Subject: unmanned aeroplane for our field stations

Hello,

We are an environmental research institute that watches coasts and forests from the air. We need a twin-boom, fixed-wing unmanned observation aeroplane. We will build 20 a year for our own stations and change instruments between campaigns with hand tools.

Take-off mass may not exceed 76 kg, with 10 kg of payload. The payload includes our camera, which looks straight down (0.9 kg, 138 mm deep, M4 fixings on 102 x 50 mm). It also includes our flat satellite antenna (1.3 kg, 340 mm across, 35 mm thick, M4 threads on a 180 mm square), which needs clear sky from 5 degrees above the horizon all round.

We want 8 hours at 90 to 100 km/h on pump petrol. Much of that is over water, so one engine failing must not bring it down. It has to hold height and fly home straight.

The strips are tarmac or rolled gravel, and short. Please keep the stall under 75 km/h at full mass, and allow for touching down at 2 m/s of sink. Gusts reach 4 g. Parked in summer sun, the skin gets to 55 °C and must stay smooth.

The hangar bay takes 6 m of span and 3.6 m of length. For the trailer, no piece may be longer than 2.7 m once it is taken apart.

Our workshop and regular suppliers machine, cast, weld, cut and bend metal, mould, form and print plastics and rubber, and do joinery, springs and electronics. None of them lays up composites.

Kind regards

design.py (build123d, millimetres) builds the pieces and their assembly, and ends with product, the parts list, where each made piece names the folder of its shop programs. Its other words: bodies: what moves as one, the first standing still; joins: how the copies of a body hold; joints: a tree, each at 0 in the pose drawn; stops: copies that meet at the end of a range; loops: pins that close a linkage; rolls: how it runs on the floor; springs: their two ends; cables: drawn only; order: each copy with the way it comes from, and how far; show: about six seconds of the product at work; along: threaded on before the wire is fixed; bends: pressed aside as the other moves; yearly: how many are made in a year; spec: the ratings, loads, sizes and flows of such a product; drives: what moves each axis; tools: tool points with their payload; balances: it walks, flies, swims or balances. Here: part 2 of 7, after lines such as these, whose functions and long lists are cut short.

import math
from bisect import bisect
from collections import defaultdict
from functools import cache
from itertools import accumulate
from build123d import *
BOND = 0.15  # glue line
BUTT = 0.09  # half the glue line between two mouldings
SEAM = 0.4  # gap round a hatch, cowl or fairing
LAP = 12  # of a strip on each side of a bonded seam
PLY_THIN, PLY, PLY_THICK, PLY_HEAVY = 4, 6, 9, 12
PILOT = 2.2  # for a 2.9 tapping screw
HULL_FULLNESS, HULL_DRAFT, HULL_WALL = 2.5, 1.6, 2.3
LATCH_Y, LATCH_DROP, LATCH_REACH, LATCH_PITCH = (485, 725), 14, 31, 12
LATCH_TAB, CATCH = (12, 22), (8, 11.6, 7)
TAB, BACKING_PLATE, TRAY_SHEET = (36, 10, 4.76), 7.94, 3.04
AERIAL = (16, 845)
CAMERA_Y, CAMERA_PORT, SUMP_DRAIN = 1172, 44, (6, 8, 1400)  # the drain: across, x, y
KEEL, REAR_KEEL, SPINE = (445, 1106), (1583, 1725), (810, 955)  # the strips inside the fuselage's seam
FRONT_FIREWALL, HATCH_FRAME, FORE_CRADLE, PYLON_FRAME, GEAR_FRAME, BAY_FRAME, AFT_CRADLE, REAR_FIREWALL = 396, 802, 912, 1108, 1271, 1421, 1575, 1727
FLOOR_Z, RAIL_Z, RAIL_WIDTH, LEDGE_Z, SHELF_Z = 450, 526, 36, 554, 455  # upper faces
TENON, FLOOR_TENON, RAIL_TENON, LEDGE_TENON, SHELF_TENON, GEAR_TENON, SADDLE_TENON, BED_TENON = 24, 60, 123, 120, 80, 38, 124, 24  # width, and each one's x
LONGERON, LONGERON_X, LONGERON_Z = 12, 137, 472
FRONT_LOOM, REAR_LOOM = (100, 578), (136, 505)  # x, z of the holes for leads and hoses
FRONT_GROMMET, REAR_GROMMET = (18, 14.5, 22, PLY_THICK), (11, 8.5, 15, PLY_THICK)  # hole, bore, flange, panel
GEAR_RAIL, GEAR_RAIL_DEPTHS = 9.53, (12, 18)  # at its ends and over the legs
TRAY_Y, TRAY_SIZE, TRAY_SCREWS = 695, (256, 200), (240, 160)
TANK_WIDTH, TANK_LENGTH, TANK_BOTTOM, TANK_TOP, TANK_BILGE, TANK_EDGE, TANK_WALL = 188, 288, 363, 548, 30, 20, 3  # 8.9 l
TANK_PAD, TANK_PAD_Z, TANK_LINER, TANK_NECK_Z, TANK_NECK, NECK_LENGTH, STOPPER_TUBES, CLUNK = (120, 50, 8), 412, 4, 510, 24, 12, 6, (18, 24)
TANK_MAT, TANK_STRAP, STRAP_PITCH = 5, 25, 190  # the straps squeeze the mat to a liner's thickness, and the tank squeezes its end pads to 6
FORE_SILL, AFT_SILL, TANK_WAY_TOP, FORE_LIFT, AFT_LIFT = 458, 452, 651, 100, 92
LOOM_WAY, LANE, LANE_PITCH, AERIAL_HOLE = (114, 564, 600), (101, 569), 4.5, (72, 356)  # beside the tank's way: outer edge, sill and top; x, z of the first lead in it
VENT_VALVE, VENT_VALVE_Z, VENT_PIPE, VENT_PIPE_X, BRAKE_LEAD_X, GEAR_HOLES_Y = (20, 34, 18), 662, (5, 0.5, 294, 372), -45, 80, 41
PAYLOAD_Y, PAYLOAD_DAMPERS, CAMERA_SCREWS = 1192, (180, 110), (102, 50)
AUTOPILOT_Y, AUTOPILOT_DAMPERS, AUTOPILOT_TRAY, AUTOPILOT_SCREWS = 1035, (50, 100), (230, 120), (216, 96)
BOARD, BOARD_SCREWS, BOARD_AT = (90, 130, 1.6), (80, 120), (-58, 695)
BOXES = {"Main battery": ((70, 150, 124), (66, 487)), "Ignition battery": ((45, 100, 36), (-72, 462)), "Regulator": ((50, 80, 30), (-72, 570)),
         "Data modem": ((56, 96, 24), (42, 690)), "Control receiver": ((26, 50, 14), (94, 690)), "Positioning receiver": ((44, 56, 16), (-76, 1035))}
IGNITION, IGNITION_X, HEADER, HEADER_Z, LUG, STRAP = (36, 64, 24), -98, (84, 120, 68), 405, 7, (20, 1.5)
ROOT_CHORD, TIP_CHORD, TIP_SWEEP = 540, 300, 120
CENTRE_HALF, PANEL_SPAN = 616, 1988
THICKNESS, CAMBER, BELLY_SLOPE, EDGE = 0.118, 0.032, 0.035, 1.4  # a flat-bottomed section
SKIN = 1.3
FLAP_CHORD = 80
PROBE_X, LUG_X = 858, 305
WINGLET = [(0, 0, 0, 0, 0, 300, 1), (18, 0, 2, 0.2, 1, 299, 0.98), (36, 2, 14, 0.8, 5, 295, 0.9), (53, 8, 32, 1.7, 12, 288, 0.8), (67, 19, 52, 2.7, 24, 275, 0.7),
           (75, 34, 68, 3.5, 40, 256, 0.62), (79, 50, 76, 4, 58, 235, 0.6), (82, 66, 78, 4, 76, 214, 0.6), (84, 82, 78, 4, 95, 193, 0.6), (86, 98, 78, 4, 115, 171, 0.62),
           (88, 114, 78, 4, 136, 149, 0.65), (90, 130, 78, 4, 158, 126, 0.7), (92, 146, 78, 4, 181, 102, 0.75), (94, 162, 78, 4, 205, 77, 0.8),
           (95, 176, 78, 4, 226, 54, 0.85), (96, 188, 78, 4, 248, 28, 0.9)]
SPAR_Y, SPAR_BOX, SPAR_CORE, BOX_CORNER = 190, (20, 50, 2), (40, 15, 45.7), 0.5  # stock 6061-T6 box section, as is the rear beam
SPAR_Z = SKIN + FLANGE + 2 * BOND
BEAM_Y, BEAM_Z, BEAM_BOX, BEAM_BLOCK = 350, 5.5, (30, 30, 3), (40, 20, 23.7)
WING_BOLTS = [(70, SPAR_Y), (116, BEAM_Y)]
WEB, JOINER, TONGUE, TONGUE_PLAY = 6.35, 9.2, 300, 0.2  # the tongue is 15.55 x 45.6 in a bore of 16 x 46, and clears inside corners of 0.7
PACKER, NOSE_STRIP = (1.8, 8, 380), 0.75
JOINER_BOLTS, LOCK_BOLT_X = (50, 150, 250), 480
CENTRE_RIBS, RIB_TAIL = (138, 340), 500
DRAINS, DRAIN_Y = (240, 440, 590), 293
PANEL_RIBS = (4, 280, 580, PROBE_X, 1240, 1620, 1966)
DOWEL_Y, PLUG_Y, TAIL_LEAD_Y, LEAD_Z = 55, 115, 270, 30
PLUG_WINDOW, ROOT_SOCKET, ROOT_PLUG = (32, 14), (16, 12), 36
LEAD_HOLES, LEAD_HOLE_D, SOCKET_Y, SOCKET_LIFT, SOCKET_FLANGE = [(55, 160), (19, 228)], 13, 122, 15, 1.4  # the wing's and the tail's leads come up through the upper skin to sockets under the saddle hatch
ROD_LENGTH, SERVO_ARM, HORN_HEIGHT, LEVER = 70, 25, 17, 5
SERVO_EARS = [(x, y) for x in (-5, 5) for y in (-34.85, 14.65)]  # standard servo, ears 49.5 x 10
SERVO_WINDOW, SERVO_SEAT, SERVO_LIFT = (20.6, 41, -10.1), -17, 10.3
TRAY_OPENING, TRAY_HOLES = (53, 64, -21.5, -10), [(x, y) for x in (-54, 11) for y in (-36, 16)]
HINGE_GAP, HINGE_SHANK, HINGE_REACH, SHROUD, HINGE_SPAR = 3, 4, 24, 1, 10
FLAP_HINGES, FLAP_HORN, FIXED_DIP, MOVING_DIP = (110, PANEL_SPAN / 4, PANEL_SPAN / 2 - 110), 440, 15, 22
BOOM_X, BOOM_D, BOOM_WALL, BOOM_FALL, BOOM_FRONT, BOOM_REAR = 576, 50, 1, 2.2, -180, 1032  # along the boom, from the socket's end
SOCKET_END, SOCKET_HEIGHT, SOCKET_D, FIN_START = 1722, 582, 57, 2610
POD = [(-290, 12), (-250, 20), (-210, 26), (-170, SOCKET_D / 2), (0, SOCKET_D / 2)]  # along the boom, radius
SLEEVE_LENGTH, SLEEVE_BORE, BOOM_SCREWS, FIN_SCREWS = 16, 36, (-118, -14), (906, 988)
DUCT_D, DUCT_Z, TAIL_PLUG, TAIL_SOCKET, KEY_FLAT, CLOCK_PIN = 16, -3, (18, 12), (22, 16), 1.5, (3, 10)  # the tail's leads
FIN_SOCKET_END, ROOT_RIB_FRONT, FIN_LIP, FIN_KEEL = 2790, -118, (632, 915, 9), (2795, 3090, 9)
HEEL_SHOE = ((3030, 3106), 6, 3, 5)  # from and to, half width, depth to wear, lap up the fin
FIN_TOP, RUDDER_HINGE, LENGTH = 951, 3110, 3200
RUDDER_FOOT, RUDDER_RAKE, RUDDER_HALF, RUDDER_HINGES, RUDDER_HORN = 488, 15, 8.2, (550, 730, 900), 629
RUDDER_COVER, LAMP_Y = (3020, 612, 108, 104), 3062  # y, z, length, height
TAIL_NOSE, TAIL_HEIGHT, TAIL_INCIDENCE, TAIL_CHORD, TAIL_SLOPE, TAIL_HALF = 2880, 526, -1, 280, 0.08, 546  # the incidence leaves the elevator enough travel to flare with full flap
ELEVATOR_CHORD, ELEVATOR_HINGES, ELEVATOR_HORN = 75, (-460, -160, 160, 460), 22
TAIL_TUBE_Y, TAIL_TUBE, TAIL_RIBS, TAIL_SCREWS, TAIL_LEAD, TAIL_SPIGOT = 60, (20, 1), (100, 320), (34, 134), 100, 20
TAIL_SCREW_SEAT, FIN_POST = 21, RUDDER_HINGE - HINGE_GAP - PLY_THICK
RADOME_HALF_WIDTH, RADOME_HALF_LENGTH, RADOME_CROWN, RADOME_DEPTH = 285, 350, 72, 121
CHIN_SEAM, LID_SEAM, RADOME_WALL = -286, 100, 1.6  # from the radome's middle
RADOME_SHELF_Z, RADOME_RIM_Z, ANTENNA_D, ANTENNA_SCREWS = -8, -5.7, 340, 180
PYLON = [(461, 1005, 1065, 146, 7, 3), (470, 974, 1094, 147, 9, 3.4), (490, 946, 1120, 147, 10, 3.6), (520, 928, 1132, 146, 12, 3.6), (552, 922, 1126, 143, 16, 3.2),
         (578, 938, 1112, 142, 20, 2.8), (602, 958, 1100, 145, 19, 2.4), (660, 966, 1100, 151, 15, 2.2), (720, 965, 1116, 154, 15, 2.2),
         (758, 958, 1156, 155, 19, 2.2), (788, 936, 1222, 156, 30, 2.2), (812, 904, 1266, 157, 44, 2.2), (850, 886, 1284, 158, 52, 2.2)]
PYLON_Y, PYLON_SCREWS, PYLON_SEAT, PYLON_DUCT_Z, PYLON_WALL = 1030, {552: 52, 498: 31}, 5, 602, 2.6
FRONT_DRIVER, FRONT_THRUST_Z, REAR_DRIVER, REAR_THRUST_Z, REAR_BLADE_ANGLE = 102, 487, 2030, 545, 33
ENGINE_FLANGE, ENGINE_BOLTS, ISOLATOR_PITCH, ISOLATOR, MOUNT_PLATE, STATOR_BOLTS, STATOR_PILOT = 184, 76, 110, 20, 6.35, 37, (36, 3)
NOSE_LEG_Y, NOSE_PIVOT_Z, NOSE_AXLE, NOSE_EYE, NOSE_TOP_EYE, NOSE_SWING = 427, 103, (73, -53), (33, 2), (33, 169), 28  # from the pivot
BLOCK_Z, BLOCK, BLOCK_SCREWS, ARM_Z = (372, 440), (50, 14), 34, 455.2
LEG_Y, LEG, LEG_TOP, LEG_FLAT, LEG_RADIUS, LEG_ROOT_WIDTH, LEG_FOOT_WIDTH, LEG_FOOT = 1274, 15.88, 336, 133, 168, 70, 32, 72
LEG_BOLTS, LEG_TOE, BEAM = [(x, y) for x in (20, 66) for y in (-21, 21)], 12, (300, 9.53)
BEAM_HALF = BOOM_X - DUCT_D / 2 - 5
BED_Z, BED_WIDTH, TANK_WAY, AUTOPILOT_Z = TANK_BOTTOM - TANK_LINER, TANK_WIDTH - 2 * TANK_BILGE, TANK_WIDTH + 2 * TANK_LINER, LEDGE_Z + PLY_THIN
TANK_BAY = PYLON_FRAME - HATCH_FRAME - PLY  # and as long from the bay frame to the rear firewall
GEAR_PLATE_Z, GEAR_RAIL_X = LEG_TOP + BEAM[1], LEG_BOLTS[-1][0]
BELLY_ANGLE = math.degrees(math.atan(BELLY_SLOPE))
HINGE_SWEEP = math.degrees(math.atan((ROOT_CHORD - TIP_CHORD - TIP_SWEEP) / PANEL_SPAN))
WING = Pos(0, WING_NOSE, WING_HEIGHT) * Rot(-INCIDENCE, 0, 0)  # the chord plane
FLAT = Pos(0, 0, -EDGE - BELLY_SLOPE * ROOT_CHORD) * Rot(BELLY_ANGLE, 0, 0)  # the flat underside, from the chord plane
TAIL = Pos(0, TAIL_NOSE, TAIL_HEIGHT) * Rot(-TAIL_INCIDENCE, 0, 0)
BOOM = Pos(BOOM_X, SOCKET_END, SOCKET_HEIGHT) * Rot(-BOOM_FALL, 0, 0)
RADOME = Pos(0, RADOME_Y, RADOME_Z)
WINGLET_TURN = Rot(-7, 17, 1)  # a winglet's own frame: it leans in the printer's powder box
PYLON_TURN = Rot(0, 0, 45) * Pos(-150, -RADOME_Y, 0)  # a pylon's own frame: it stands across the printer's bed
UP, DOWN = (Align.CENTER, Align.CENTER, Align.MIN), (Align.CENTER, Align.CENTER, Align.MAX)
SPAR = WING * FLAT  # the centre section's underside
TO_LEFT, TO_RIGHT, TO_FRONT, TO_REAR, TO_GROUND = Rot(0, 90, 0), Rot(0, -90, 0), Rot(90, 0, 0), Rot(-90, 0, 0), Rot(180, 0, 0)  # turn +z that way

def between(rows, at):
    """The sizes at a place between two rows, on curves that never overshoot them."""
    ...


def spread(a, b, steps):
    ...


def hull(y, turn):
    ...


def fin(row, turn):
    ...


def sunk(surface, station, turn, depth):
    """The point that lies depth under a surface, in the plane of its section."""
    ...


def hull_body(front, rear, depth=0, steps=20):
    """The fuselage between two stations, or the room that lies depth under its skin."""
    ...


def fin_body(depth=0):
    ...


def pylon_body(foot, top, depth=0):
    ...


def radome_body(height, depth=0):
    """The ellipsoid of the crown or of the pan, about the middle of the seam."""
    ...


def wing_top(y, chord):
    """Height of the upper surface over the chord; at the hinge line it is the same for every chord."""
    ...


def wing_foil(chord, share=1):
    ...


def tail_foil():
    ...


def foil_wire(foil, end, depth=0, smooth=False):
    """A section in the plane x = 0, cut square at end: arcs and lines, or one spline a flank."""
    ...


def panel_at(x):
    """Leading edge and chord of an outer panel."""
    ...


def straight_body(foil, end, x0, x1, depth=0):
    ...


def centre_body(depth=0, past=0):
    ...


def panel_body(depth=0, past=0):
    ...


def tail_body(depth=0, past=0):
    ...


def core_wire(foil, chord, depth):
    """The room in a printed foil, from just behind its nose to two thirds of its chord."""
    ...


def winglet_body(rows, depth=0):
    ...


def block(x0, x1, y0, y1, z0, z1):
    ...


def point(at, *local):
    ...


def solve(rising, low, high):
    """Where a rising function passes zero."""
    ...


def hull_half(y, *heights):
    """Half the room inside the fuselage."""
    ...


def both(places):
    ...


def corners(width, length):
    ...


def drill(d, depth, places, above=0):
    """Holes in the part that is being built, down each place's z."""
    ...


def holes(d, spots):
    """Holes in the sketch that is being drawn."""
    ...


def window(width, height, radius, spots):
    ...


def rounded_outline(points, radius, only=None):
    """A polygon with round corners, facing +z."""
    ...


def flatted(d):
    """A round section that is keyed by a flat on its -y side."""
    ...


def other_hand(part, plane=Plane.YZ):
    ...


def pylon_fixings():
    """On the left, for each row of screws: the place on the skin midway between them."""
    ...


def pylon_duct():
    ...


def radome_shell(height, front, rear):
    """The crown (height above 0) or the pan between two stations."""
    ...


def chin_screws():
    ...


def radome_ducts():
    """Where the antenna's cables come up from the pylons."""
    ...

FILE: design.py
def make_radome_pan():
    with BuildPart() as pan:
        add(radome_shell(-RADOME_DEPTH, CHIN_SEAM + SEAM, 360))
        drill(14, 8, radome_ducts(), 3)
    return pan.part


def radome_lip(height, seam, half, thickness):
    """A strip that lies inside a seam."""
    with BuildPart() as lip:
        add(radome_body(abs(height), RADOME_WALL + BUTT))
        add(radome_body(abs(height), RADOME_WALL + thickness), mode=Mode.SUBTRACT)
        add(block(-half, half, seam - 22, seam + 16, *sorted((0, 2 * height))), mode=Mode.INTERSECT)
    return lip.part


def make_chin_lip():
    with BuildPart() as lip:
        add(radome_lip(-RADOME_DEPTH, CHIN_SEAM, 96, 9))
        drill(5, 14, chin_screws())
    return lip.part


def make_lid_lip():
    return radome_lip(RADOME_CROWN, LID_SEAM, 110, 3)


def radome_rim(front, rear):
    """Stands inside the seam between crown and pan, and is bonded to both."""
    share = math.sqrt(1 - (RADOME_RIM_Z / (RADOME_DEPTH - RADOME_WALL)) ** 2)
    half_width, half_length = ((size - RADOME_WALL) * share - BUTT for size in (RADOME_HALF_WIDTH, RADOME_HALF_LENGTH))
    with BuildPart() as rim:
        with BuildSketch():
            Ellipse(half_width, half_length)
            Ellipse(half_width - PLY, half_length - PLY, mode=Mode.SUBTRACT)
            with Locations((0, (front + rear) / 2)):
                Rectangle(600, rear - front, mode=Mode.INTERSECT)
        extrude(amount=PLY_THICK)
    return rim.part


def make_chin_rim():
    return radome_rim(-360, CHIN_SEAM - 4)


def make_tail_rim():
    return radome_rim(LID_SEAM + 4, 360)


def make_radome_shelf():
    share = math.sqrt(1 - ((RADOME_SHELF_Z - PLY_THIN) / (RADOME_DEPTH - RADOME_WALL)) ** 2)
    with BuildPart() as shelf:
        with BuildSketch():
            Ellipse((RADOME_HALF_WIDTH - RADOME_WALL) * share - BOND, (RADOME_HALF_LENGTH - RADOME_WALL) * share - BOND)
            with Locations((0, CHIN_SEAM - 30)):
                Rectangle(600, 120, mode=Mode.SUBTRACT)
            window(110, 210, 45, [(-192, 0), (192, 0)])
            window(210, 120, 50, [(0, 240)])
            window(230, 80, 35, [(0, -180)])
            window(140, 220, 50, [(0, 0)])
            holes(4.5, corners(ANTENNA_SCREWS, ANTENNA_SCREWS))
        extrude(amount=-PLY_THIN)
    return shelf.part


@cache
def make_pylon_left():
    screws = [at * Pos(0, a * PYLON_SCREWS[z], PYLON_SEAT) for z, at in pylon_fixings().items() for a in (-1, 1)]
    with BuildPart() as strut:
        add(pylon_body(PYLON[0][0], PYLON[-1][0]))
        split(bisect_by=Plane.XY.offset(PYLON[0][0] + 1))
        add(pylon_body(PYLON_DUCT_Z + 26, PYLON[-1][0] + 1, PYLON_WALL), mode=Mode.SUBTRACT)
        add(hull_body(880, 1180, -0.18), mode=Mode.SUBTRACT)
        add(RADOME * radome_body(RADOME_DEPTH, -0.22), mode=Mode.SUBTRACT)
        drill(12, 2, [pylon_duct()], 17)
        drill(13, 34, [Pos(147, PYLON_Y, PYLON_DUCT_Z + 30)])
        drill(5.5, 12, screws)
        drill(11, 0.14, screws, 20)
    with BuildPart() as turned_strut:
        add(PYLON_TURN * strut.solids().sort_by(SortBy.VOLUME)[-1])
    return turned_strut.part


def make_pylon_right():
    return other_hand(make_pylon_left())


# ---------------------------------------------------------------- Wing skins and winglets

HINGE_Z = wing_top(ROOT_CHORD - FLAP_CHORD, ROOT_CHORD) - SKIN - 3
FLAP_LINE = Pos(0, ROOT_CHORD - FLAP_CHORD, HINGE_Z) * Rot(0, 0, -HINGE_SWEEP)  # on an outer panel: x along the hinge
ELEVATOR_LINE = Pos(0, TAIL_CHORD - ELEVATOR_CHORD, 0)
RUDDER_LINE = Location(Plane((0, RUDDER_HINGE, 0), (0, 0, 1), (-1, 0, 0)))  # on the left fin; the horn is on the -z side of each line
FLAP_UNDERSIDE = Pos(0, 0, -HINGE_Z - EDGE - BELLY_SLOPE * FLAP_CHORD) * Rot(BELLY_ANGLE, 0, 0)  # each from its line
ELEVATOR_UNDERSIDE = Pos(0, 0, -EDGE - TAIL_SLOPE * ELEVATOR_CHORD) * Rot(math.degrees(math.atan(TAIL_SLOPE)), 0, 0)
RUDDER_UNDERSIDE = Pos(0, 0, -RUDDER_HALF) * Rot(math.degrees(math.atan((RUDDER_HALF - EDGE) / (LENGTH - RUDDER_HINGE))), 0, 0)
FLAP_TRAY = FLAP_LINE * FLAP_UNDERSIDE * Pos(FLAP_HORN, -ROD_LENGTH - 9, 0)  # the flap only goes down: its servo's arm leans aft
AILERON_TRAY = FLAP_LINE * FLAP_UNDERSIDE * Pos(PANEL_SPAN / 2 + FLAP_HORN, -ROD_LENGTH, 0)
ELEVATOR_TRAY = ELEVATOR_LINE * ELEVATOR_UNDERSIDE * Pos(ELEVATOR_HORN, -ROD_LENGTH, 0)


def plan(at, points):
    """Points (x, y) of a frame, seen from above."""
    return [tuple(point(at, x, y, 0))[:2] for x, y in points]


def tray_opening(tray):
    width, length, x, y = TRAY_OPENING
    return rounded_outline(plan(tray, [(x + a, y + b) for a, b in (corners(width, length)[k] for k in (0, 2, 3, 1))]), 5)


def tray_screws(*trays):
    return [tray * Pos(x, y, -2) * TO_GROUND for tray in trays for x, y in TRAY_HOLES]


def panel_cutouts(upper):
    """Seen from above: the flaps' place, the probe's notch and, below, the servo bays."""
    edge, nose = SHROUD if upper else -HINGE_GAP + 0.5, panel_at(PROBE_X)[0]
    notch = rounded_outline([(PROBE_X - 5, nose - 20), (PROBE_X + 5, nose - 20), (PROBE_X + 5, nose + 7), (PROBE_X - 5, nose + 7)], 4.9, (2, 3))
    return [rounded_outline(plan(FLAP_LINE, [(-30, edge), (PANEL_SPAN + 40, edge), (PANEL_SPAN + 40, 200), (-30, 200)]), 0), notch] + \
        ([] if upper else [tray_opening(FLAP_TRAY), tray_opening(AILERON_TRAY)])


def pod_notch():
    """Seen from above, where the left boom's socket stands out of the centre section's upper skin."""
    axis, flank = WING.inverse() * BOOM, []
    for along in spread(POD[0][0], -20, 90):
        _, y, z = point(axis, 0, along, 0)
        radius, rise = between(POD, along)[0] + 0.4, max(wing_top(min(y, ROOT_CHORD), ROOT_CHORD) - SKIN - 0.2 - z, 0)
        if radius > rise and (half := math.sqrt(radius ** 2 - rise ** 2)) > 7:
            flank.append((half, y))
    flank = [*flank[:30:4], (SOCKET_D / 2 + 0.4, flank[36][1]), (SOCKET_D / 2 + 0.4, ROOT_CHORD + 30)]
    nose = [(BOOM_X + a * flank[0][0], flank[0][1] - 6) for a in (-1, 1)]
    return rounded_outline([*nose, *((BOOM_X + h, y) for h, y in flank[1:]), *((BOOM_X - h, y) for h, y in flank[:0:-1])], 5, (0, 1))


def centre_cutouts():
    return [pod_notch(), mirror(pod_notch(), Plane.YZ, mode=Mode.PRIVATE)]


def half_skin(body, room, side, cutouts=(), end=ROOT_CHORD):
    """The upper (side 1) or lower skin of a wing."""
    with BuildPart() as skin:
        add(body)
        add(room, mode=Mode.SUBTRACT)
        add(block(-3000, 3000, -10, end, *sorted((side * BUTT, side * 100))), mode=Mode.INTERSECT)
        for outline in cutouts:
            extrude(outline, amount=100, both=True, mode=Mode.SUBTRACT)
    return skin.part


def wing_bolts(z):
    return both([FLAT * Pos(x, y, z) for x, y in WING_BOLTS])


def root_sockets():
    """Each points forward."""
    return both([Pos(x, SOCKET_Y, wing_top(SOCKET_Y, ROOT_CHORD) + SOCKET_LIFT) * TO_FRONT for x, _ in LEAD_HOLES])


def make_socket_bracket():
    """Bonded on top of the centre section. With the saddle hatch off, its four plugs lie in the open."""
    half, wall, foot = LEAD_HOLES[0][0] + 13, 3, wing_top(SOCKET_Y, ROOT_CHORD)
    top, back = foot + SOCKET_LIFT + 12, SOCKET_Y + SOCKET_FLANGE - 0.05
    with BuildPart() as bracket:
        add(centre_body(-2 - BOND))
        add(block(-half, half, SOCKET_Y - 14, SOCKET_Y + 24, 0, top), mode=Mode.INTERSECT)
        with BuildSketch(Plane.XZ.offset(-back)):
            add(rounded_outline([(-half, foot - 5), (half, foot - 5), (half, top), (-half, top)], 12, (2, 3)))
        extrude(amount=wall)
        for x in (0, *(side * (LEAD_HOLES[0][0] + LEAD_HOLES[1][0]) / 2 for side in (-1, 1))):  # gussets
            add(strip([(back - 1, foot - 5), (SOCKET_Y + 22, foot - 5), (SOCKET_Y + 22, foot + 4), (back - 1, top - 3)], x - 1, x + 1))
        add(centre_body(-BOND), mode=Mode.SUBTRACT)
        drill(ROOT_SOCKET[0] + 0.3, wall, root_sockets(), wall)
    return bracket.part


def make_centre_upper_skin():
    cutouts = centre_cutouts()
    with BuildPart() as skin:
        add(half_skin(centre_body(), centre_body(SKIN, 2), 1, cutouts))
        drill(15, 35, wing_bolts(70))
        drill(LEAD_HOLE_D, 20, both([FLAT * Pos(x, y, 70) for x, y in LEAD_HOLES]))
    return skin.part


def make_centre_lower_skin():
    with BuildPart() as skin:
        add(half_skin(centre_body(), centre_body(SKIN, 2), -1, end=ROOT_CHORD - 1))
        drill(9, 6, [at * TO_GROUND for at in wing_bolts(-2)])
        drill(11, 8, both([FLAT * Pos(LOCK_BOLT_X, SPAR_Y + WEB / 2, -2) * TO_GROUND]))
        drill(12, 10, both([WING.inverse() * BOOM * Pos(0, BOOM_SCREWS[0], -35) * TO_GROUND]))
        drill(3, 4, both([FLAT * Pos(x, DRAIN_Y, -2) * TO_GROUND for x in DRAINS]))  # drain holes
    return skin.part


@cache
def make_panel_upper_left():
    return half_skin(panel_body(), panel_body(SKIN, 1), 1, panel_cutouts(True))


@cache
def make_panel_lower_left():
    with BuildPart() as skin:
        add(half_skin(panel_body(), panel_body(SKIN, 1), -1, panel_cutouts(False)))
        drill(3.2, 6, tray_screws(FLAP_TRAY, AILERON_TRAY))
    return skin.part


def make_panel_upper_right():
    return other_hand(make_panel_upper_left())


def make_panel_lower_right():
    return other_hand(make_panel_lower_left())


NOSE_LAP, RIB_NOSE = LAP + 2, LAP + 3  # from the leading edge: where a nose strip ends, and where the ribs behind it begin
LEADING_EDGE = Rot(0, 0, math.degrees(math.atan(TIP_SWEEP / PANEL_SPAN)))  # of an outer panel: x along it


def nose_body(foil, chord, half, depth):
    """The front of a wing of even section."""
    return Solid.extrude(Face(Pos(-half, 0, 0) * foil_wire(foil, 0.08 * chord, depth, True)), (2 * half, 0, 0))


def panel_nose_body(depth):
    """The front of an outer panel, in the frame of its leading edge."""
    ends = [Pos(x, nose, 0) * foil_wire(wing_foil(chord), 0.08 * chord, depth, True) for x in (0, PANEL_SPAN) for nose, chord in [panel_at(x)]]
    return LEADING_EDGE.inverse() * Solid.make_loft(ends, ruled=True)


def nose_strip(body, start, end):
    """Lies inside a leading edge: bonded into the lower skin, it stands up and guides the upper one, which is bonded over it."""
    with BuildPart() as strip:
        add(body(SKIN + BOND))
        add(block(start, end, -5, NOSE_LAP, -50, 50), mode=Mode.INTERSECT)
        add(body(SKIN + BOND + NOSE_STRIP), mode=Mode.SUBTRACT)
    return strip.part


def make_centre_nose_strip():
    half = END_RIB - PLY
    return nose_strip(lambda depth: nose_body(wing_foil(ROOT_CHORD), ROOT_CHORD, CENTRE_HALF, depth), -half, half)


def make_tail_nose_strip():
    half = TAIL_HALF - TAIL_SPIGOT - 2
    return nose_strip(lambda depth: nose_body(tail_foil(), TAIL_CHORD, TAIL_HALF, depth), -half, half)


def probe_seat():
    return Pos(PROBE_X, panel_at(PROBE_X)[0], 0) * TO_FRONT


@cache
def make_nose_strip_left():
    with BuildPart() as strip:
        add(nose_strip(panel_nose_body, PANEL_RIBS[0] + PLY, PANEL_RIBS[-1]))
        drill(10, 2 * NOSE_LAP, [LEADING_EDGE.inverse() * probe_seat()], 1)
    return strip.part


def make_nose_strip_right():
    return other_hand(make_nose_strip_left())


@cache
def make_winglet_left():
    spigot = TIP_CHORD - FLAP_CHORD - HINGE_GAP - HINGE_SPAR - 2
    with BuildPart() as winglet:
        add(winglet_body(WINGLET))
        add(winglet_body(WINGLET[:11], 1.9), mode=Mode.SUBTRACT)
        add(straight_body(wing_foil(TIP_CHORD), spigot, -16, 0, SKIN + 0.2))
        extrude(Face(core_wire(wing_foil(TIP_CHORD), TIP_CHORD - 1, SKIN + 2.2)), amount=16, dir=(-1, 0, 0), mode=Mode.SUBTRACT)
    with BuildPart() as turned_winglet:
        add(WINGLET_TURN * winglet.part)
    return turned_winglet.part


def make_winglet_right():
    return other_hand(make_winglet_left())


@cache
def make_boom_socket_left():
    """In the boom's frame: a pod on a block that fills the wing between two ribs and takes the rear beam's end."""
    wing, half = BOOM.inverse() * WING, SOCKET_D / 2
    with BuildPart() as filler:
        add(straight_body(wing_foil(ROOT_CHORD), RIB_TAIL, BOOM_X - half - 0.3, BOOM_X + half + 0.3, SKIN + BOND))
        add(FLAT * block(0, 700, TAIL_LEAD_Y + 11, 600, -10, 100), mode=Mode.INTERSECT)  # the tail's leads turn ahead of it
    with BuildPart() as socket:
        with BuildSketch():
            with BuildLine():
                nose = Spline([(r, y) for y, r in POD[:-1]], tangents=[(0.25, 1), (0, 1)])
                Polyline(nose @ 1, (half, 0), (0, 0), (0, POD[0][0]), nose @ 0)
            make_face()
        revolve(axis=Axis.Y)
        add(wing * FLAT * block(500, 700, 100, ROOT_CHORD + 1, -20, SKIN + BOND + 0.05), mode=Mode.SUBTRACT)
        add(wing * filler.part)
        drill(BOOM_D + 0.3, -BOOM_FRONT, [TO_REAR], 1)
        with Locations(Pos(0, -1, 0) * TO_REAR):
            Cone(BOOM_D / 2 + 0.15, BOOM_D / 2 + 1.15, 1, align=UP, mode=Mode.SUBTRACT)
        drill(DUCT_D, 330, [Pos(0, 0, DUCT_Z) * TO_REAR])
        with BuildSketch(Pos(0, BOOM_FRONT, DUCT_Z) * TO_REAR):  # the tail socket's seat
            add(flatted(TAIL_SOCKET[0]))
        extrude(amount=-TAIL_SOCKET[1] - 0.25, mode=Mode.SUBTRACT)
        beam = block(0, BEAM_HALF + 0.3, BEAM_Y - BEAM_BOX[0] / 2 - BOND, BEAM_Y + BEAM_BOX[0] / 2 + BOND, BEAM_Z - BOND, BEAM_Z + BEAM_BOX[1] + BOND)
        add(wing * FLAT * beam, mode=Mode.SUBTRACT)
        drill(5.5, 15, [Pos(0, y, -35) * TO_GROUND for y in BOOM_SCREWS])
        drill(11, 0, [Pos(0, BOOM_SCREWS[0], -27.5) * TO_GROUND], 10)
    return socket.part


def make_boom_socket_right():
    return other_hand(make_boom_socket_left())


def make_wing_blister():
    """Over a flush aerial on the centre section."""
    with BuildPart() as blister:
        add(Solid.make_sphere(1).transform_geometry(Matrix([[8, 0, 0, 0], [0, 0, 28, SPAR_Y - 20], [0, -10, 0, wing_top(SPAR_Y - 20, ROOT_CHORD) - 1]])))
        add(centre_body(-BOND), mode=Mode.SUBTRACT)
    return blister.part


# ---------------------------------------------------------------- Tail skins and fairings

def make_tailplane_upper():
    return half_skin(tail_body(), tail_body(SKIN, 2), 1, end=TAIL_CHORD - ELEVATOR_CHORD + SHROUD)


def make_tailplane_lower():
    with BuildPart() as skin:
        add(half_skin(tail_body(), tail_body(SKIN, 2), -1, [tray_opening(ELEVATOR_TRAY)], TAIL_CHORD - ELEVATOR_CHORD + SHROUD))
        drill(3.2, 6, tray_screws(ELEVATOR_TRAY))
    return skin.part


FIN_BOOM = Pos(-BOOM_X, 0, 0) * BOOM  # the boom's frame, from the fin's


def rudder_cover_outline(gap=0):
    y, z, length, height = RUDDER_COVER
    return rounded_outline([(y + a, z + b) for a, b in (corners(length + 2 * gap, height + 2 * gap)[k] for k in (0, 2, 3, 1))], 6 + gap)


def fin_holes(outer):
    """Diameter and places, clear of the half on the +x side: boom screws, tailplane screws and the elevator's lead."""
    return [(5.5, [FIN_BOOM * Pos(32, y, 0) * TO_LEFT for y in FIN_SCREWS]), (4.5, [TAIL * Pos(32, y, 0) * TO_LEFT for y in TAIL_SCREWS])] + \
        ([] if outer else [(12, [TAIL * Pos(32, TAIL_LEAD, 0) * TO_LEFT])])


@cache
def fin_half(outer):
    """The half on the +x side, as the outer or the inner one."""
    with BuildPart() as half:
        add(fin_body())
        add(fin_body(SKIN), mode=Mode.SUBTRACT)
        add(block(BUTT, 50, FIN_START, RUDDER_HINGE + SHROUD, 400, FIN_TOP), mode=Mode.INTERSECT)
        for d, places in fin_holes(outer):
            drill(d, 25, places)
        if outer:
            extrude(Plane.YZ * rudder_cover_outline(0.3), amount=50, mode=Mode.SUBTRACT)
    return half.part


def make_fin_outer_left():
    return fin_half(True)


def make_fin_inner_left():
    return other_hand(fin_half(False))


def make_fin_outer_right():
    return other_hand(fin_half(True))


def make_fin_inner_right():
    return fin_half(False)


def make_fin_socket():
    """Fills the fin's nose and is bonded to both skins: the boom is bonded into it up to a shoulder, and the root rib into its slot."""
    mouth = FIN_BOOM * Pos(0, point(FIN_BOOM.inverse(), 0, FIN_START, fin(0, 0.5).Z).Y, 0)
    with BuildPart() as socket:
        add(fin_body(SKIN + BOND))
        add(block(-50, 50, FIN_START, FIN_SOCKET_END, 400, 700), mode=Mode.INTERSECT)
        drill(BOOM_D + 2 * BOND, 200, [FIN_BOOM * Pos(0, BOOM_REAR + BOND, 0) * TO_REAR])
        drill(BOOM_D - 6, 0, [FIN_BOOM * Pos(0, BOOM_REAR, 0) * TO_REAR], 60)
        with Locations(mouth * Pos(0, 2, 0) * TO_FRONT):
            Cone(BOOM_D / 2, BOOM_D / 2 + 0.8, 4, align=UP, mode=Mode.SUBTRACT)
        add(TAIL * block(-50, 50, ROOT_RIB_FRONT - BOND, 0, -PLY_HEAVY / 2 - BOND, PLY_HEAVY / 2 + BOND), mode=Mode.SUBTRACT)
        drill(5.5, 64, fin_holes(True)[0][1])
    return socket.part


def fin_seam_lip(edge, depth, limits):
    """Fills the fin along its seam, and is bonded to both skins. edge: points of the seam; depth: the way in from it."""
    with BuildPart() as lip:
        with BuildSketch(Plane.YZ):
            with BuildLine():
                inner = Spline([(p.Y + depth[0], p.Z + depth[1]) for p in edge])
                Polyline(inner @ 1, *((p.Y - 3 * depth[0], p.Z - 3 * depth[1]) for p in edge[::-1]), inner @ 0)
            make_face()
        extrude(amount=40, both=True)
        add(limits, mode=Mode.INTERSECT)
        add(fin_body(SKIN + BOND), mode=Mode.INTERSECT)
    return lip.part


def make_fin_nose_lip():
    foot, head, depth = FIN_LIP
    return fin_seam_lip([fin(row, 0) for row in spread(3.5, 9.5, 12)], (depth, 0), block(-50, 50, 2700, 3100, foot, head))


def make_fin_keel():
    """It also backs the shoe on the fin's heel."""
    front, rear, depth = FIN_KEEL
    return fin_seam_lip([fin(row, 1) for row in spread(2, 4.8, 10)], (0, depth), block(-50, 50, front, rear, 400, 600))


def make_heel_shoe():
    """Bonded under the fin's heel: it meets the runway first, and is changed when it is worn."""
    (front, rear), half, wear, lap = HEEL_SHOE
    edge = [fin(solve(lambda row: fin(row, 1).Y - y, 3, 5), 1) for y in spread(front, rear, 4)]
    with BuildPart() as shoe:
        with BuildSketch(Plane.YZ):
            with BuildLine():
                sole = Spline([(p.Y, p.Z - wear * depth) for p, depth in zip(edge, (0.6, 0.8, 1, 1, 1))])
                Polyline(sole @ 1, *((p.Y, p.Z + lap) for p in edge[::-1]), sole @ 0)
            make_face()
        extrude(amount=half, both=True)
        add(fin_body(-BOND), mode=Mode.SUBTRACT)
    return shoe.part


@cache
def make_rudder_cover_left():
    """The servo bay's panel, with the blister over the rod."""
    def capsule(wall):
        with BuildPart() as solid:
            with BuildSketch():
                with BuildLine():
                    radius = 16 - wall
                    nose = EllipticalCenterArc((0, -88), radius, 46 - 3 * wall, start_angle=270, arc_size=90)
                    tail = ThreePointArc((radius, -8), (radius - 0.8, 3), (radius - 3.6, 14))
                    Line(nose @ 1, tail @ 0)
                    Polyline(tail @ 1, (0, 14), nose @ 0)
                make_face()
            revolve(axis=Axis.Y)
        return Pos(18, RUDDER_HINGE, RUDDER_HORN + 2) * solid.part
    with BuildPart() as panel:
        add(fin_body())
        add(fin_body(SKIN), mode=Mode.SUBTRACT)
        extrude(Plane.YZ * rudder_cover_outline(), amount=50, mode=Mode.INTERSECT)
    with BuildPart() as cover:
        add(capsule(0))
        add(fin_body(0.6) & block(-50, 50, 2900, RUDDER_COVER[0] + RUDDER_COVER[2] / 2, 550, 700), mode=Mode.SUBTRACT)
        add(fin_body(-0.3) & block(-50, 50, RUDDER_COVER[0] + RUDDER_COVER[2] / 2 - 0.01, 3150, 550, 700), mode=Mode.SUBTRACT)
        add(panel.part)
        add(capsule(1.5), mode=Mode.SUBTRACT)
        add(block(-10, 23, RUDDER_HINGE - 2, RUDDER_HINGE + 20, 550, 700), mode=Mode.SUBTRACT)  # room for rudder and horn
    return cover.part


def make_rudder_cover_right():
    return other_hand(make_rudder_cover_left())


@cache
def make_tail_blister_left():
    """The tailplane's tip, outside the fin; in the tailplane's frame, from the fin's middle."""
    with BuildPart() as blister:
        add(Solid.make_sphere(1).transform_geometry(Matrix([[-22, 0, 0, 9], [0, 0, 108, 88], [0, 16, 0, 0]])))
        add(TAIL.inverse() * fin_body(-0.25), mode=Mode.SUBTRACT)
        add(block(0, 50, -50, 300, -50, 50), mode=Mode.INTERSECT)
        drill(4.5, 24, [Pos(TAIL_SCREW_SEAT, y, 0) * TO_LEFT for y in TAIL_SCREWS])
        drill(8, 0, [Pos(TAIL_SCREW_SEAT, y, 0) * TO_LEFT for y in TAIL_SCREWS], 15)
    return blister.part


def make_tail_blister_right():
    return other_hand(make_tail_blister_left())


@cache
def make_tail_root_left():
    """Closes the tailplane and fits it to the fin; in the same frame as the blister."""
    joint, hinge = TAIL_HALF - BOOM_X + 0.2, TAIL_CHORD - ELEVATOR_CHORD
    inner = joint - TAIL_SPIGOT
    with BuildPart() as root:
        add(straight_body(tail_foil(), hinge + 16, joint, 0))
        add(TAIL.inverse() * fin_body(-0.25), mode=Mode.SUBTRACT)
        add(straight_body(tail_foil(), hinge - HINGE_GAP - HINGE_SPAR - 0.5, inner, joint, SKIN + 0.2))
        with BuildSketch(Plane.YZ.offset(inner)):  # hollow between the bosses
            add(Plane.YZ.to_local_coords(Face(foil_wire(tail_foil(), hinge - HINGE_GAP - HINGE_SPAR - 3, SKIN + 2.2))))
            holes(TAIL_TUBE[0] + 6, [(TAIL_TUBE_Y, 0)])
            holes(12, [(y, 0) for y in TAIL_SCREWS])
        extrude(amount=TAIL_SPIGOT + 2, mode=Mode.SUBTRACT)
        drill(TAIL_TUBE[0] + 0.3, 18, [Pos(inner, TAIL_TUBE_Y, 0) * TO_RIGHT])
        drill(14, 50, [Pos(inner, TAIL_LEAD, 0) * TO_RIGHT])
        drill(5, 8.5, [Pos(inner, y, 0) * TO_RIGHT for y in TAIL_SCREWS])
        drill(4.5, 50, [Pos(inner, y, 0) * TO_RIGHT for y in TAIL_SCREWS])
    return root.part


def make_tail_root_right():
    return other_hand(make_tail_root_left())


# ---------------------------------------------------------------- Frames, decks and tanks

def frame_outline(y, thickness):
    """The room inside the fuselage over a frame's thickness, as (x, z), notched for the longerons and the seam strips."""
    middle = (hull(y, 0) + hull(y, 1)) / 2
    half = [min((sunk(hull, station, turn, HULL_WALL + BOND) - Vector(0, station - y, 0) for station in (y, y + thickness)), key=lambda p: (p - middle).length)
            for turn in spread(0, 1, 20)]
    with BuildSketch() as outline:
        with BuildLine():
            for side in (-1, 1):
                Spline([(side * p.X, p.Z) for p in half])
        make_face()
        slots(LONGERON + 20, LONGERON, LONGERON_X + 10, LONGERON_Z + LONGERON / 2)
        for (front, rear), turn in ((KEEL, 1), (SPINE, 0)):
            if front < y < rear:
                notch = [(-LAP - 0.5, -2), (LAP + 0.5, -2), (LAP + 0.5, SKIN + BOND + 0.5), (0, SKIN + BOND), (-LAP - 0.5, SKIN + BOND + 0.5)]
                add(rounded_outline([(x, half[-turn].Z + (z if turn else -z)) for x, z in notch], 0), mode=Mode.SUBTRACT)
    return outline.sketch


def slots(width, thickness, x, top, play=0.2):
    """A pair of slots for tenons in the sketch that is being drawn."""
    with Locations(*pair(x, top - thickness / 2)):
        Rectangle(width + 0.2, thickness + play, mode=Mode.SUBTRACT)


def tenons(x, front, rear):
    with Locations(*pair(x, (front + rear) / 2)):
        Rectangle(TENON, rear - front)


def gear_rail_slots(depth, below=0):
    slots(GEAR_RAIL, depth + below, GEAR_RAIL_X, GEAR_PLATE_Z + PLY_HEAVY + depth)


def pair(x, y):
    return [(-x, y), (x, y)]


def saddle_under(y):
    """Height of the wing saddle's underside."""
    front, rear = (point(SPAR, 0, at, -PLY_HEAVY - BUTT) for at in (0, ROOT_CHORD))
    return front.Z + (rear.Z - front.Z) * (y - front.Y) / (rear.Y - front.Y)


def saddle_seat(rear):
    """Cuts a frame off under the wing saddle, and leaves two tenons."""
    top = saddle_under(rear) - 0.05
    with Locations((0, top + 100)):
        Rectangle(400, 200, mode=Mode.SUBTRACT)
    tenons(SADDLE_TENON, top - 1, top + PLY_HEAVY - 0.5)


def tank_section(gap=0):
    with BuildSketch() as section:
        with Locations((0, (TANK_BOTTOM + TANK_TOP) / 2)):
            RectangleRounded(TANK_WIDTH + 2 * gap, TANK_TOP - TANK_BOTTOM + 2 * gap, TANK_BILGE + gap)
    return section.sketch


def tank_way(sill, top=720):
    """The opening that a tank passes through, in the frame that is being drawn."""
    window(TANK_WAY, top - sill, TANK_BILGE + TANK_LINER, [(0, (sill + top) / 2)])


def loom_ways(inner=TANK_WAY / 2 - 20):
    outer, sill, top = LOOM_WAY
    window(outer - inner, top - sill, 8, pair((inner + outer) / 2, (sill + top) / 2))


def cradle_seat(top=720):
    """Round a tank's bilges, with a sill for its bed."""
    tank_way(BED_Z, top)
    with Locations((0, BED_Z)):
        Rectangle(BED_WIDTH + 0.4, 2 * PLY + 0.2, mode=Mode.SUBTRACT)


def lugs(size):
    """The two screws of a bought box, from its middle."""
    return [(0, side * (size[1] / 2 + LUG)) for side in (-1, 1)]

def engine_holes(thrust_z, side):
    holes(7.6, [(x, thrust_z + z) for x, z in corners(ISOLATOR_PITCH, ISOLATOR_PITCH)])
    holes(PILOT, [(side * IGNITION_X, thrust_z + z) for _, z in lugs(IGNITION)])


def make_front_firewall():
    with BuildPart() as wall:
        with BuildSketch(Plane.XZ):
            add(frame_outline(FRONT_FIREWALL, PLY_THICK))
            engine_holes(FRONT_THRUST_Z, 1)
            holes(5.5, [spot for z in BLOCK_Z for spot in pair(BLOCK_SCREWS / 2, z + BLOCK[1] / 2)])
            holes(FRONT_GROMMET[0], pair(*FRONT_LOOM))
            slots(TENON, PLY, FLOOR_TENON, FLOOR_Z, 0.4)
            slots(TENON, PLY, RAIL_TENON, RAIL_Z, 0.4)
        extrude(amount=-PLY_THICK)
    return wall.part


def make_rear_firewall():
    with BuildPart() as wall:
        with BuildSketch(Plane.XZ):
            add(frame_outline(REAR_FIREWALL, PLY_THICK))
            engine_holes(REAR_THRUST_Z, -1)
            holes(REAR_GROMMET[0], pair(*REAR_LOOM))
            slots(TENON, PLY, BED_TENON, BED_Z, 0.4)
        extrude(amount=-PLY_THICK)
    return wall.part


def make_hatch_frame():
    with BuildPart() as frame:
        with BuildSketch(Plane.XZ):
            add(frame_outline(HATCH_FRAME, PLY))
            tank_way(FORE_SILL, TANK_WAY_TOP)
            loom_ways()
            slots(TENON, PLY, BED_TENON, BED_Z)
            slots(TENON, PLY, FLOOR_TENON, FLOOR_Z)
            slots(TENON, PLY, RAIL_TENON, RAIL_Z)
            holes(8, [AERIAL_HOLE])
        extrude(amount=-PLY)
    return frame.part


def make_fore_cradle():
    with BuildPart() as frame:
        with BuildSketch(Plane.XZ):
            add(frame_outline(FORE_CRADLE, PLY))
            cradle_seat(TANK_WAY_TOP)
            loom_ways()
            slots(TENON, PLY, LEDGE_TENON, LEDGE_Z)
        extrude(amount=-PLY)
    return frame.part


def make_pylon_frame():
    with BuildPart() as frame:
        with BuildSketch(Plane.XZ):
            add(frame_outline(PYLON_FRAME, PLY))
            window(150, FORE_LIFT + 60, 36, [(0, TANK_NECK_Z + FORE_LIFT / 2)])  # the stopper stands clear in it, and rises with the tank
            loom_ways(TANK_WAY / 2 - 6)
            gear_rail_slots(GEAR_RAIL_DEPTHS[0])
            slots(TENON, PLY, LEDGE_TENON, LEDGE_Z)
            slots(TENON, PLY, BED_TENON, BED_Z)
            holes(PILOT, [(x, VENT_VALVE_Z) for _, x in lugs(VENT_VALVE)])
            slots(TENON, PLY, SHELF_TENON, SHELF_Z)
        extrude(amount=-PLY)
    return frame.part


def make_gear_frame():
    foot = GEAR_PLATE_Z + PLY_HEAVY
    with BuildPart() as frame:
        with BuildSketch(Plane.XZ):
            add(frame_outline(GEAR_FRAME, PLY_THICK))
            saddle_seat(GEAR_FRAME + PLY_THICK)
            with Locations((0, foot - 50)):
                Rectangle(400, 100, mode=Mode.SUBTRACT)
            tenons(GEAR_TENON, GEAR_PLATE_Z + 0.5, foot + 1)
            window(200, 66, 24, [(0, 506)])
            gear_rail_slots(GEAR_RAIL_DEPTHS[1], PLY_HEAVY)
            window(110, 42, 20, [(0, 410)])
            slots(TENON, PLY, SHELF_TENON, SHELF_Z, 0.4)
        extrude(amount=-PLY_THICK)
    return frame.part


def make_bay_frame():
    with BuildPart() as frame:
        with BuildSketch(Plane.XZ):
            add(frame_outline(BAY_FRAME, PLY))
            saddle_seat(BAY_FRAME + PLY)
            tank_way(AFT_SILL)
            gear_rail_slots(GEAR_RAIL_DEPTHS[0])
            slots(TENON, PLY, BED_TENON, BED_Z)
            holes(REAR_GROMMET[0], pair(*REAR_LOOM))
            holes(PILOT, [(x, HEADER_Z) for _, x in lugs(HEADER)])
        extrude(amount=-PLY)
    return frame.part


def make_aft_cradle():
    with BuildPart() as frame:
        with BuildSketch(Plane.XZ):
            add(frame_outline(AFT_CRADLE, PLY))
            saddle_seat(AFT_CRADLE + PLY)
            cradle_seat()
            holes(REAR_GROMMET[0], pair(*REAR_LOOM))
        extrude(amount=-PLY)
    return frame.part


def make_longeron():
    with BuildPart() as strip:
        with BuildSketch(Plane.XZ.offset(-FRONT_FIREWALL)):
            Rectangle(LONGERON, LONGERON)
        extrude(amount=FRONT_FIREWALL - REAR_FIREWALL - PLY_THICK)
    return strip.part


def deck_outline(top):
    """The room between the firewall and the hatch's frame, at the height of a deck."""
    edge = [(hull_half(y, top, top - PLY), y) for y in spread(FRONT_FIREWALL + PLY_THICK, HATCH_FRAME, 8)]
    with BuildSketch() as outline:
        with BuildLine():
            left, right = (Spline([(side * x, y) for x, y in edge]) for side in (1, -1))
            Line(left @ 0, right @ 0)
            Line(left @ 1, right @ 1)
        make_face()
    return outline.sketch


STEERING_SERVO = Pos(0, NOSE_LEG_Y + ROD_LENGTH, FLOOR_Z - SERVO_SEAT) * Rot(0, 0, 180)
STEERING_LEAD_Y = STEERING_SERVO.position.Y + 80


def make_nose_floor():
    with BuildPart() as floor:
        with BuildSketch():
            add(deck_outline(FLOOR_Z))
            tenons(FLOOR_TENON, FRONT_FIREWALL, HATCH_FRAME + PLY)
            window(BLOCK[0] + 4, 80, 6, [(0, FRONT_FIREWALL + PLY_THICK)])
            window(*SERVO_WINDOW[:2], 0.5, plan(STEERING_SERVO, [(0, SERVO_WINDOW[2])]))
            holes(PILOT, plan(STEERING_SERVO, SERVO_EARS))
            window(84, 124, 24, pair(68, 704))
            holes(20, [(AERIAL[0], 778), (0, STEERING_LEAD_Y)])
            size, (x, y) = BOXES["Regulator"]
            holes(PILOT, [(x, y + b) for _, b in lugs(size)])
            for size, (x, y) in (BOXES["Main battery"], BOXES["Ignition battery"]):
                window(6, STRAP[0] + 6, 2, [(x + side * (size[0] / 2 + 2.8), y) for side in (-1, 1)])
        extrude(amount=-PLY)
    return floor.part


def make_rail():
    inner = RAIL_TENON - TENON / 2
    with BuildPart() as rail:
        with BuildSketch(Plane.XY.offset(-PLY / 2)):
            add(deck_outline(RAIL_Z))
            tenons(RAIL_TENON, FRONT_FIREWALL, HATCH_FRAME + PLY)
            with Locations((inner - 200, HATCH_FRAME / 2)):
                Rectangle(400, 2000, mode=Mode.SUBTRACT)
            holes(18, [(inner + RAIL_WIDTH / 2, y) for y in (*range(430, 600, 32), 663, 695, 727)])
            holes(5.5, [(x, TRAY_Y + y) for x, y in corners(*TRAY_SCREWS) if x > 0])
        extrude(amount=PLY)
    return rail.part


def make_equipment_tray():
    with BuildPart() as tray:
        with BuildSketch():
            RectangleRounded(*TRAY_SIZE, 8)
            holes(4.5, corners(*TRAY_SCREWS))
            holes(3.4, [(BOARD_AT[0] + x, BOARD_AT[1] - TRAY_Y + y) for x, y in corners(*BOARD_SCREWS)])
            window(56, 96, 12, [(BOARD_AT[0], 0)])
            window(76, 20, 9, corners(100, 152))
        extrude(amount=PLY_THIN)
    return tray.part


def make_tray_ledge():
    """One on each side of the fore tank's way; the autopilot's tray is screwed across them."""
    front, inner, outer = FORE_CRADLE + PLY, TANK_WAY / 2, LEDGE_TENON + TENON / 2
    with BuildPart() as ledge:
        with BuildSketch(Plane.XY.offset(-PLY / 2)):
            with Locations(((inner + outer) / 2, (front + PYLON_FRAME) / 2)):
                Rectangle(outer - inner, PYLON_FRAME - front)
            with Locations((LEDGE_TENON, (front + PYLON_FRAME) / 2)):
                Rectangle(TENON, PYLON_FRAME - front + 2 * PLY)
            holes(5.5, [(x, AUTOPILOT_Y + y) for x, y in corners(*AUTOPILOT_SCREWS) if x > 0])
        extrude(amount=PLY)
    return ledge.part


def make_autopilot_tray():
    with BuildPart() as tray:
        with BuildSketch():
            RectangleRounded(*AUTOPILOT_TRAY, 6)
            holes(4.5, corners(*AUTOPILOT_DAMPERS) + corners(*AUTOPILOT_SCREWS))
            window(48, 84, 16, [(70, 0)])
        extrude(amount=-PLY_THIN)
    return tray.part


def make_payload_shelf():
    front, rear = PYLON_FRAME + PLY, GEAR_FRAME
    with BuildPart() as shelf:
        with BuildSketch():
            with Locations((0, (front + rear) / 2)):
                Rectangle(250, rear - front)
            tenons(SHELF_TENON, PYLON_FRAME, rear + PLY_THICK)
            window(124, 90, 12, [(0, CAMERA_Y)])
            holes(4.5, [(x, PAYLOAD_Y + y) for x, y in corners(*PAYLOAD_DAMPERS)])
        extrude(amount=-PLY)
    return shelf.part


def make_payload_tray():
    with BuildPart() as tray:
        with BuildSketch():
            RectangleRounded(PAYLOAD_DAMPERS[0] + 20, PAYLOAD_DAMPERS[1] + 20, 10)
            holes(4.5, corners(*PAYLOAD_DAMPERS))
            holes(4, [(x, CAMERA_Y - PAYLOAD_Y + y) for x, y in corners(*CAMERA_SCREWS)])
            window(44, 36, 10, [(0, CAMERA_Y - PAYLOAD_Y)])
            window(130, 28, 12, [(0, 36)])
        extrude(amount=TRAY_SHEET)
    return tray.part


def leg_bolts():
    return [(side * x, y) for x, y in LEG_BOLTS for side in (-1, 1)]


def inner_leg_bolts():
    return [(x, y) for x, y in leg_bolts() if abs(x) < GEAR_RAIL_X]


def make_gear_plate():
    with BuildPart() as plate:
        with BuildSketch():
            RectangleRounded(2 * round(hull_half(LEG_Y - 52, GEAR_PLATE_Z) - 0.5), 104, 6)
            slots(TENON, PLY_THICK, GEAR_TENON, GEAR_FRAME + PLY_THICK - LEG_Y)
            slots(GEAR_RAIL, LEG_ROOT_WIDTH, GEAR_RAIL_X, LEG_ROOT_WIDTH / 2)
            holes(7.6, inner_leg_bolts())
            holes(VENT_PIPE[0] + 0.1, [(VENT_PIPE_X, GEAR_HOLES_Y)])
            holes(6, pair(BRAKE_LEAD_X, GEAR_HOLES_Y))
        extrude(amount=PLY_HEAVY)
    return plate.part


def make_gear_rail():
    """Its foot stands on the gear beam and takes a leg's outer bolts; its ends lead the wheels' pitching moment into the frames ahead and behind."""
    front, rear, half = PYLON_FRAME - LEG_Y, BAY_FRAME + PLY - LEG_Y, LEG_ROOT_WIDTH / 2
    end, middle = (PLY_HEAVY + depth for depth in GEAR_RAIL_DEPTHS)
    lower = [(front, PLY_HEAVY), (-half, PLY_HEAVY), (-half, 0), (half, 0), (half, PLY_HEAVY), (rear, PLY_HEAVY)]
    upper = [(rear, end), (rear - PLY_HEAVY, end), (half, middle), (-half, middle), (front + PLY_HEAVY, end), (front, end)]
    with BuildPart() as rail:
        add(strip(lower + upper, -GEAR_RAIL / 2, GEAR_RAIL / 2))
        bolts = [Pos(0, y, 0) * TO_GROUND for x, y in LEG_BOLTS if x == GEAR_RAIL_X]
        drill(6, 17, bolts)
        drill(5, 20, bolts)
    return rail.part


def make_wing_saddle():
    """Open to the rear, over the aft tank; the wing's rear beam ties its two legs."""
    with BuildPart() as saddle:
        with BuildSketch():
            with Locations((0, 279)):
                RectangleRounded(282, 334, 6)
            for y, thickness in ((GEAR_FRAME, PLY_THICK), (BAY_FRAME, PLY), (AFT_CRADLE, PLY)):
                middle = point(SPAR.inverse(), 0, y + thickness / 2, saddle_under(y) + PLY_HEAVY / 2).Y
                slots(TENON + 20, thickness + 0.7, SADDLE_TENON + 10, middle + thickness / 2 + 0.35)
            window(92, 56, 16, [(0, 170)])
            window(TANK_WAY, 400, 16, [(0, 426)])
            holes(10, [spot for x, y in WING_BOLTS for spot in pair(x, y)])
        extrude(amount=-PLY_HEAVY)
    return saddle.part


NECK = Pos(0, TANK_LENGTH / 2 + NECK_LENGTH, TANK_NECK_Z) * TO_REAR  # its mouth


def tank_body(depth=0):
    with BuildPart() as body:
        with BuildSketch(Plane.XZ.offset(depth - TANK_LENGTH / 2)):
            add(tank_section(-depth))
        extrude(amount=TANK_LENGTH - 2 * depth)
        fillet([edge for k in (0, -1) for edge in body.faces().sort_by(Axis.Y)[k].edges()], TANK_EDGE - depth)
        with Locations(NECK * Pos(0, 0, -depth)):
            Cylinder(TANK_NECK / 2 + TANK_WALL - depth, NECK_LENGTH, align=DOWN)
        fillet(body.edges(Select.LAST).filter_by(GeomType.CIRCLE).sort_by(Axis.Y)[0], 1 + depth)
    return body.part


def make_tank():
    with BuildPart() as tank:
        add(tank_body())
        add(tank_body(TANK_WALL), mode=Mode.SUBTRACT)
        drill(TANK_NECK, TANK_WALL + 1, [NECK])
    return tank.part


def make_cradle_liner():
    """One at each bilge: it keeps the tank off the plywood's edge, and takes up its scatter and swelling."""
    with BuildPart() as liner:
        with BuildSketch(Plane.XZ.offset(-PLY / 2)):
            add(tank_section(TANK_LINER - 0.05))
            add(tank_section(), mode=Mode.SUBTRACT)
            with Locations((BED_WIDTH / 2 + 0.5, BED_Z)):
                Rectangle(TANK_WIDTH, AFT_SILL - BED_Z, align=(Align.MIN, Align.MIN), mode=Mode.INTERSECT)
        extrude(amount=PLY)
    return liner.part


def make_tank_bed():
    """The floor under a tank: tenoned into the frame at each end, and borne by the cradle between them."""
    half, end, heel = BED_WIDTH / 2, TANK_BAY / 2, BED_TENON + TENON
    side = [(heel, -end), (half, 30 - end), (half, end - 30), (heel, end)]
    with BuildPart() as bed:
        with BuildSketch():
            add(rounded_outline([*side, *((-x, -y) for x, y in side)], 0))
            tenons(BED_TENON, -end - PLY, end + PLY)
            window(30, 56, 12, [(x, y) for x in (-27, 27) for y in (-105, -35, 35, 105)])
        extrude(amount=-PLY)
    return bed.part


def make_tank_mat():
    with BuildPart() as mat:
        with BuildSketch():
            RectangleRounded(BED_WIDTH - 4, TANK_LENGTH - 2 * TANK_EDGE, 10)
        extrude(amount=TANK_MAT)
    return mat.part


def make_vent_pipe():
    """It ends well below the belly, so that no fuel runs along the skin."""
    d, wall, foot, head = VENT_PIPE
    return make_ring(d - 2 * wall, d, head - foot)


def make_tank_pad():
    with BuildPart() as pad:
        with BuildSketch():
            RectangleRounded(*TANK_PAD[:2], 10)
        extrude(amount=TANK_PAD[2])
    return pad.part


def make_fixing_tab():
    with BuildPart() as tab:
        with BuildSketch():
            RectangleRounded(TAB[1], TAB[0], 1)
            holes(4, [(0, TAB[0] / 4)])
        extrude(amount=-TAB[2])
    return tab.part


def make_latch_tab():
    """Takes a latch's screws."""
    with BuildPart() as tab:
        with BuildSketch():
            RectangleRounded(*LATCH_TAB, 1)
            holes(3, [(0, side * LATCH_PITCH / 2) for side in (-1, 1)])
        extrude(amount=-TAB[2])
    return tab.part


BACKING = (12, 2 * max(PYLON_SCREWS.values()) + 20)


def make_pylon_backing():
    with BuildPart() as strip:
        with BuildSketch():
            RectangleRounded(*BACKING, 1)
            holes(5, [(0, side * y) for y in PYLON_SCREWS.values() for side in (-1, 1)])
        extrude(amount=-BACKING_PLATE)
    return strip.part


def make_distribution_board():
    with BuildPart() as board:
        with BuildSketch():
            RectangleRounded(*BOARD[:2], 3)
            holes(3.2, corners(*BOARD_SCREWS))
        extrude(amount=BOARD[2])
    return board.part


# ---------------------------------------------------------------- Spars and ribs

WEB_Y = SPAR_Y - JOINER / 2  # the middles of the two plates that fill the spar's box
JOINER_Y = SPAR_Y + WEB / 2
TONGUE_Z = (SPAR_Z + SPAR_BOX[2] + TONGUE_PLAY, SPAR_Z + SPAR_BOX[1] - SPAR_BOX[2] - TONGUE_PLAY)
WEB_END = PANEL_RIBS[-1] + 4
WEB_HOLES = [x for a, b in zip(PANEL_RIBS[1:], PANEL_RIBS[2:]) for x in spread(a, b, 2 * round((b - a) / 76))[1::2]]
CAP_ENDS = (PANEL_RIBS[0] + PLY / 2 + 0.3, PANEL_RIBS[-1] - PLY_THIN / 2 - 0.3)
BOOM_RIB, END_RIB = (BOOM_X + side * (SOCKET_D / 2 + 0.3 + BOND + PLY / 2) for side in (-1, 1))


def on_flat(y, z):
    """A place in a rib's sketch, from the wing's flat underside."""
    return Pos(*tuple(point(FLAT, 0, y, z))[1:]) * Rot(0, 0, BELLY_ANGLE)


def flat_slot(y, width, low, high):
    with Locations(on_flat(y, (low + high) / 2)):
        Rectangle(width + 0.2, high - low + 0.2, mode=Mode.SUBTRACT)


def foil_middle(y, x=0):
    """Middle and thickness of an outer panel's section; at x = 0, of the centre section's too."""
    nose, chord = panel_at(x)
    top, bottom = (height(y - nose) for height in wing_foil(chord))
    return (top + bottom) / 2, top - bottom


def lighten(stations, x=0, most=32, margin=9):
    for y in stations:
        z, thickness = foil_middle(y, x)
        holes(round(min(thickness - 2 * margin, most)), [(y, z)])
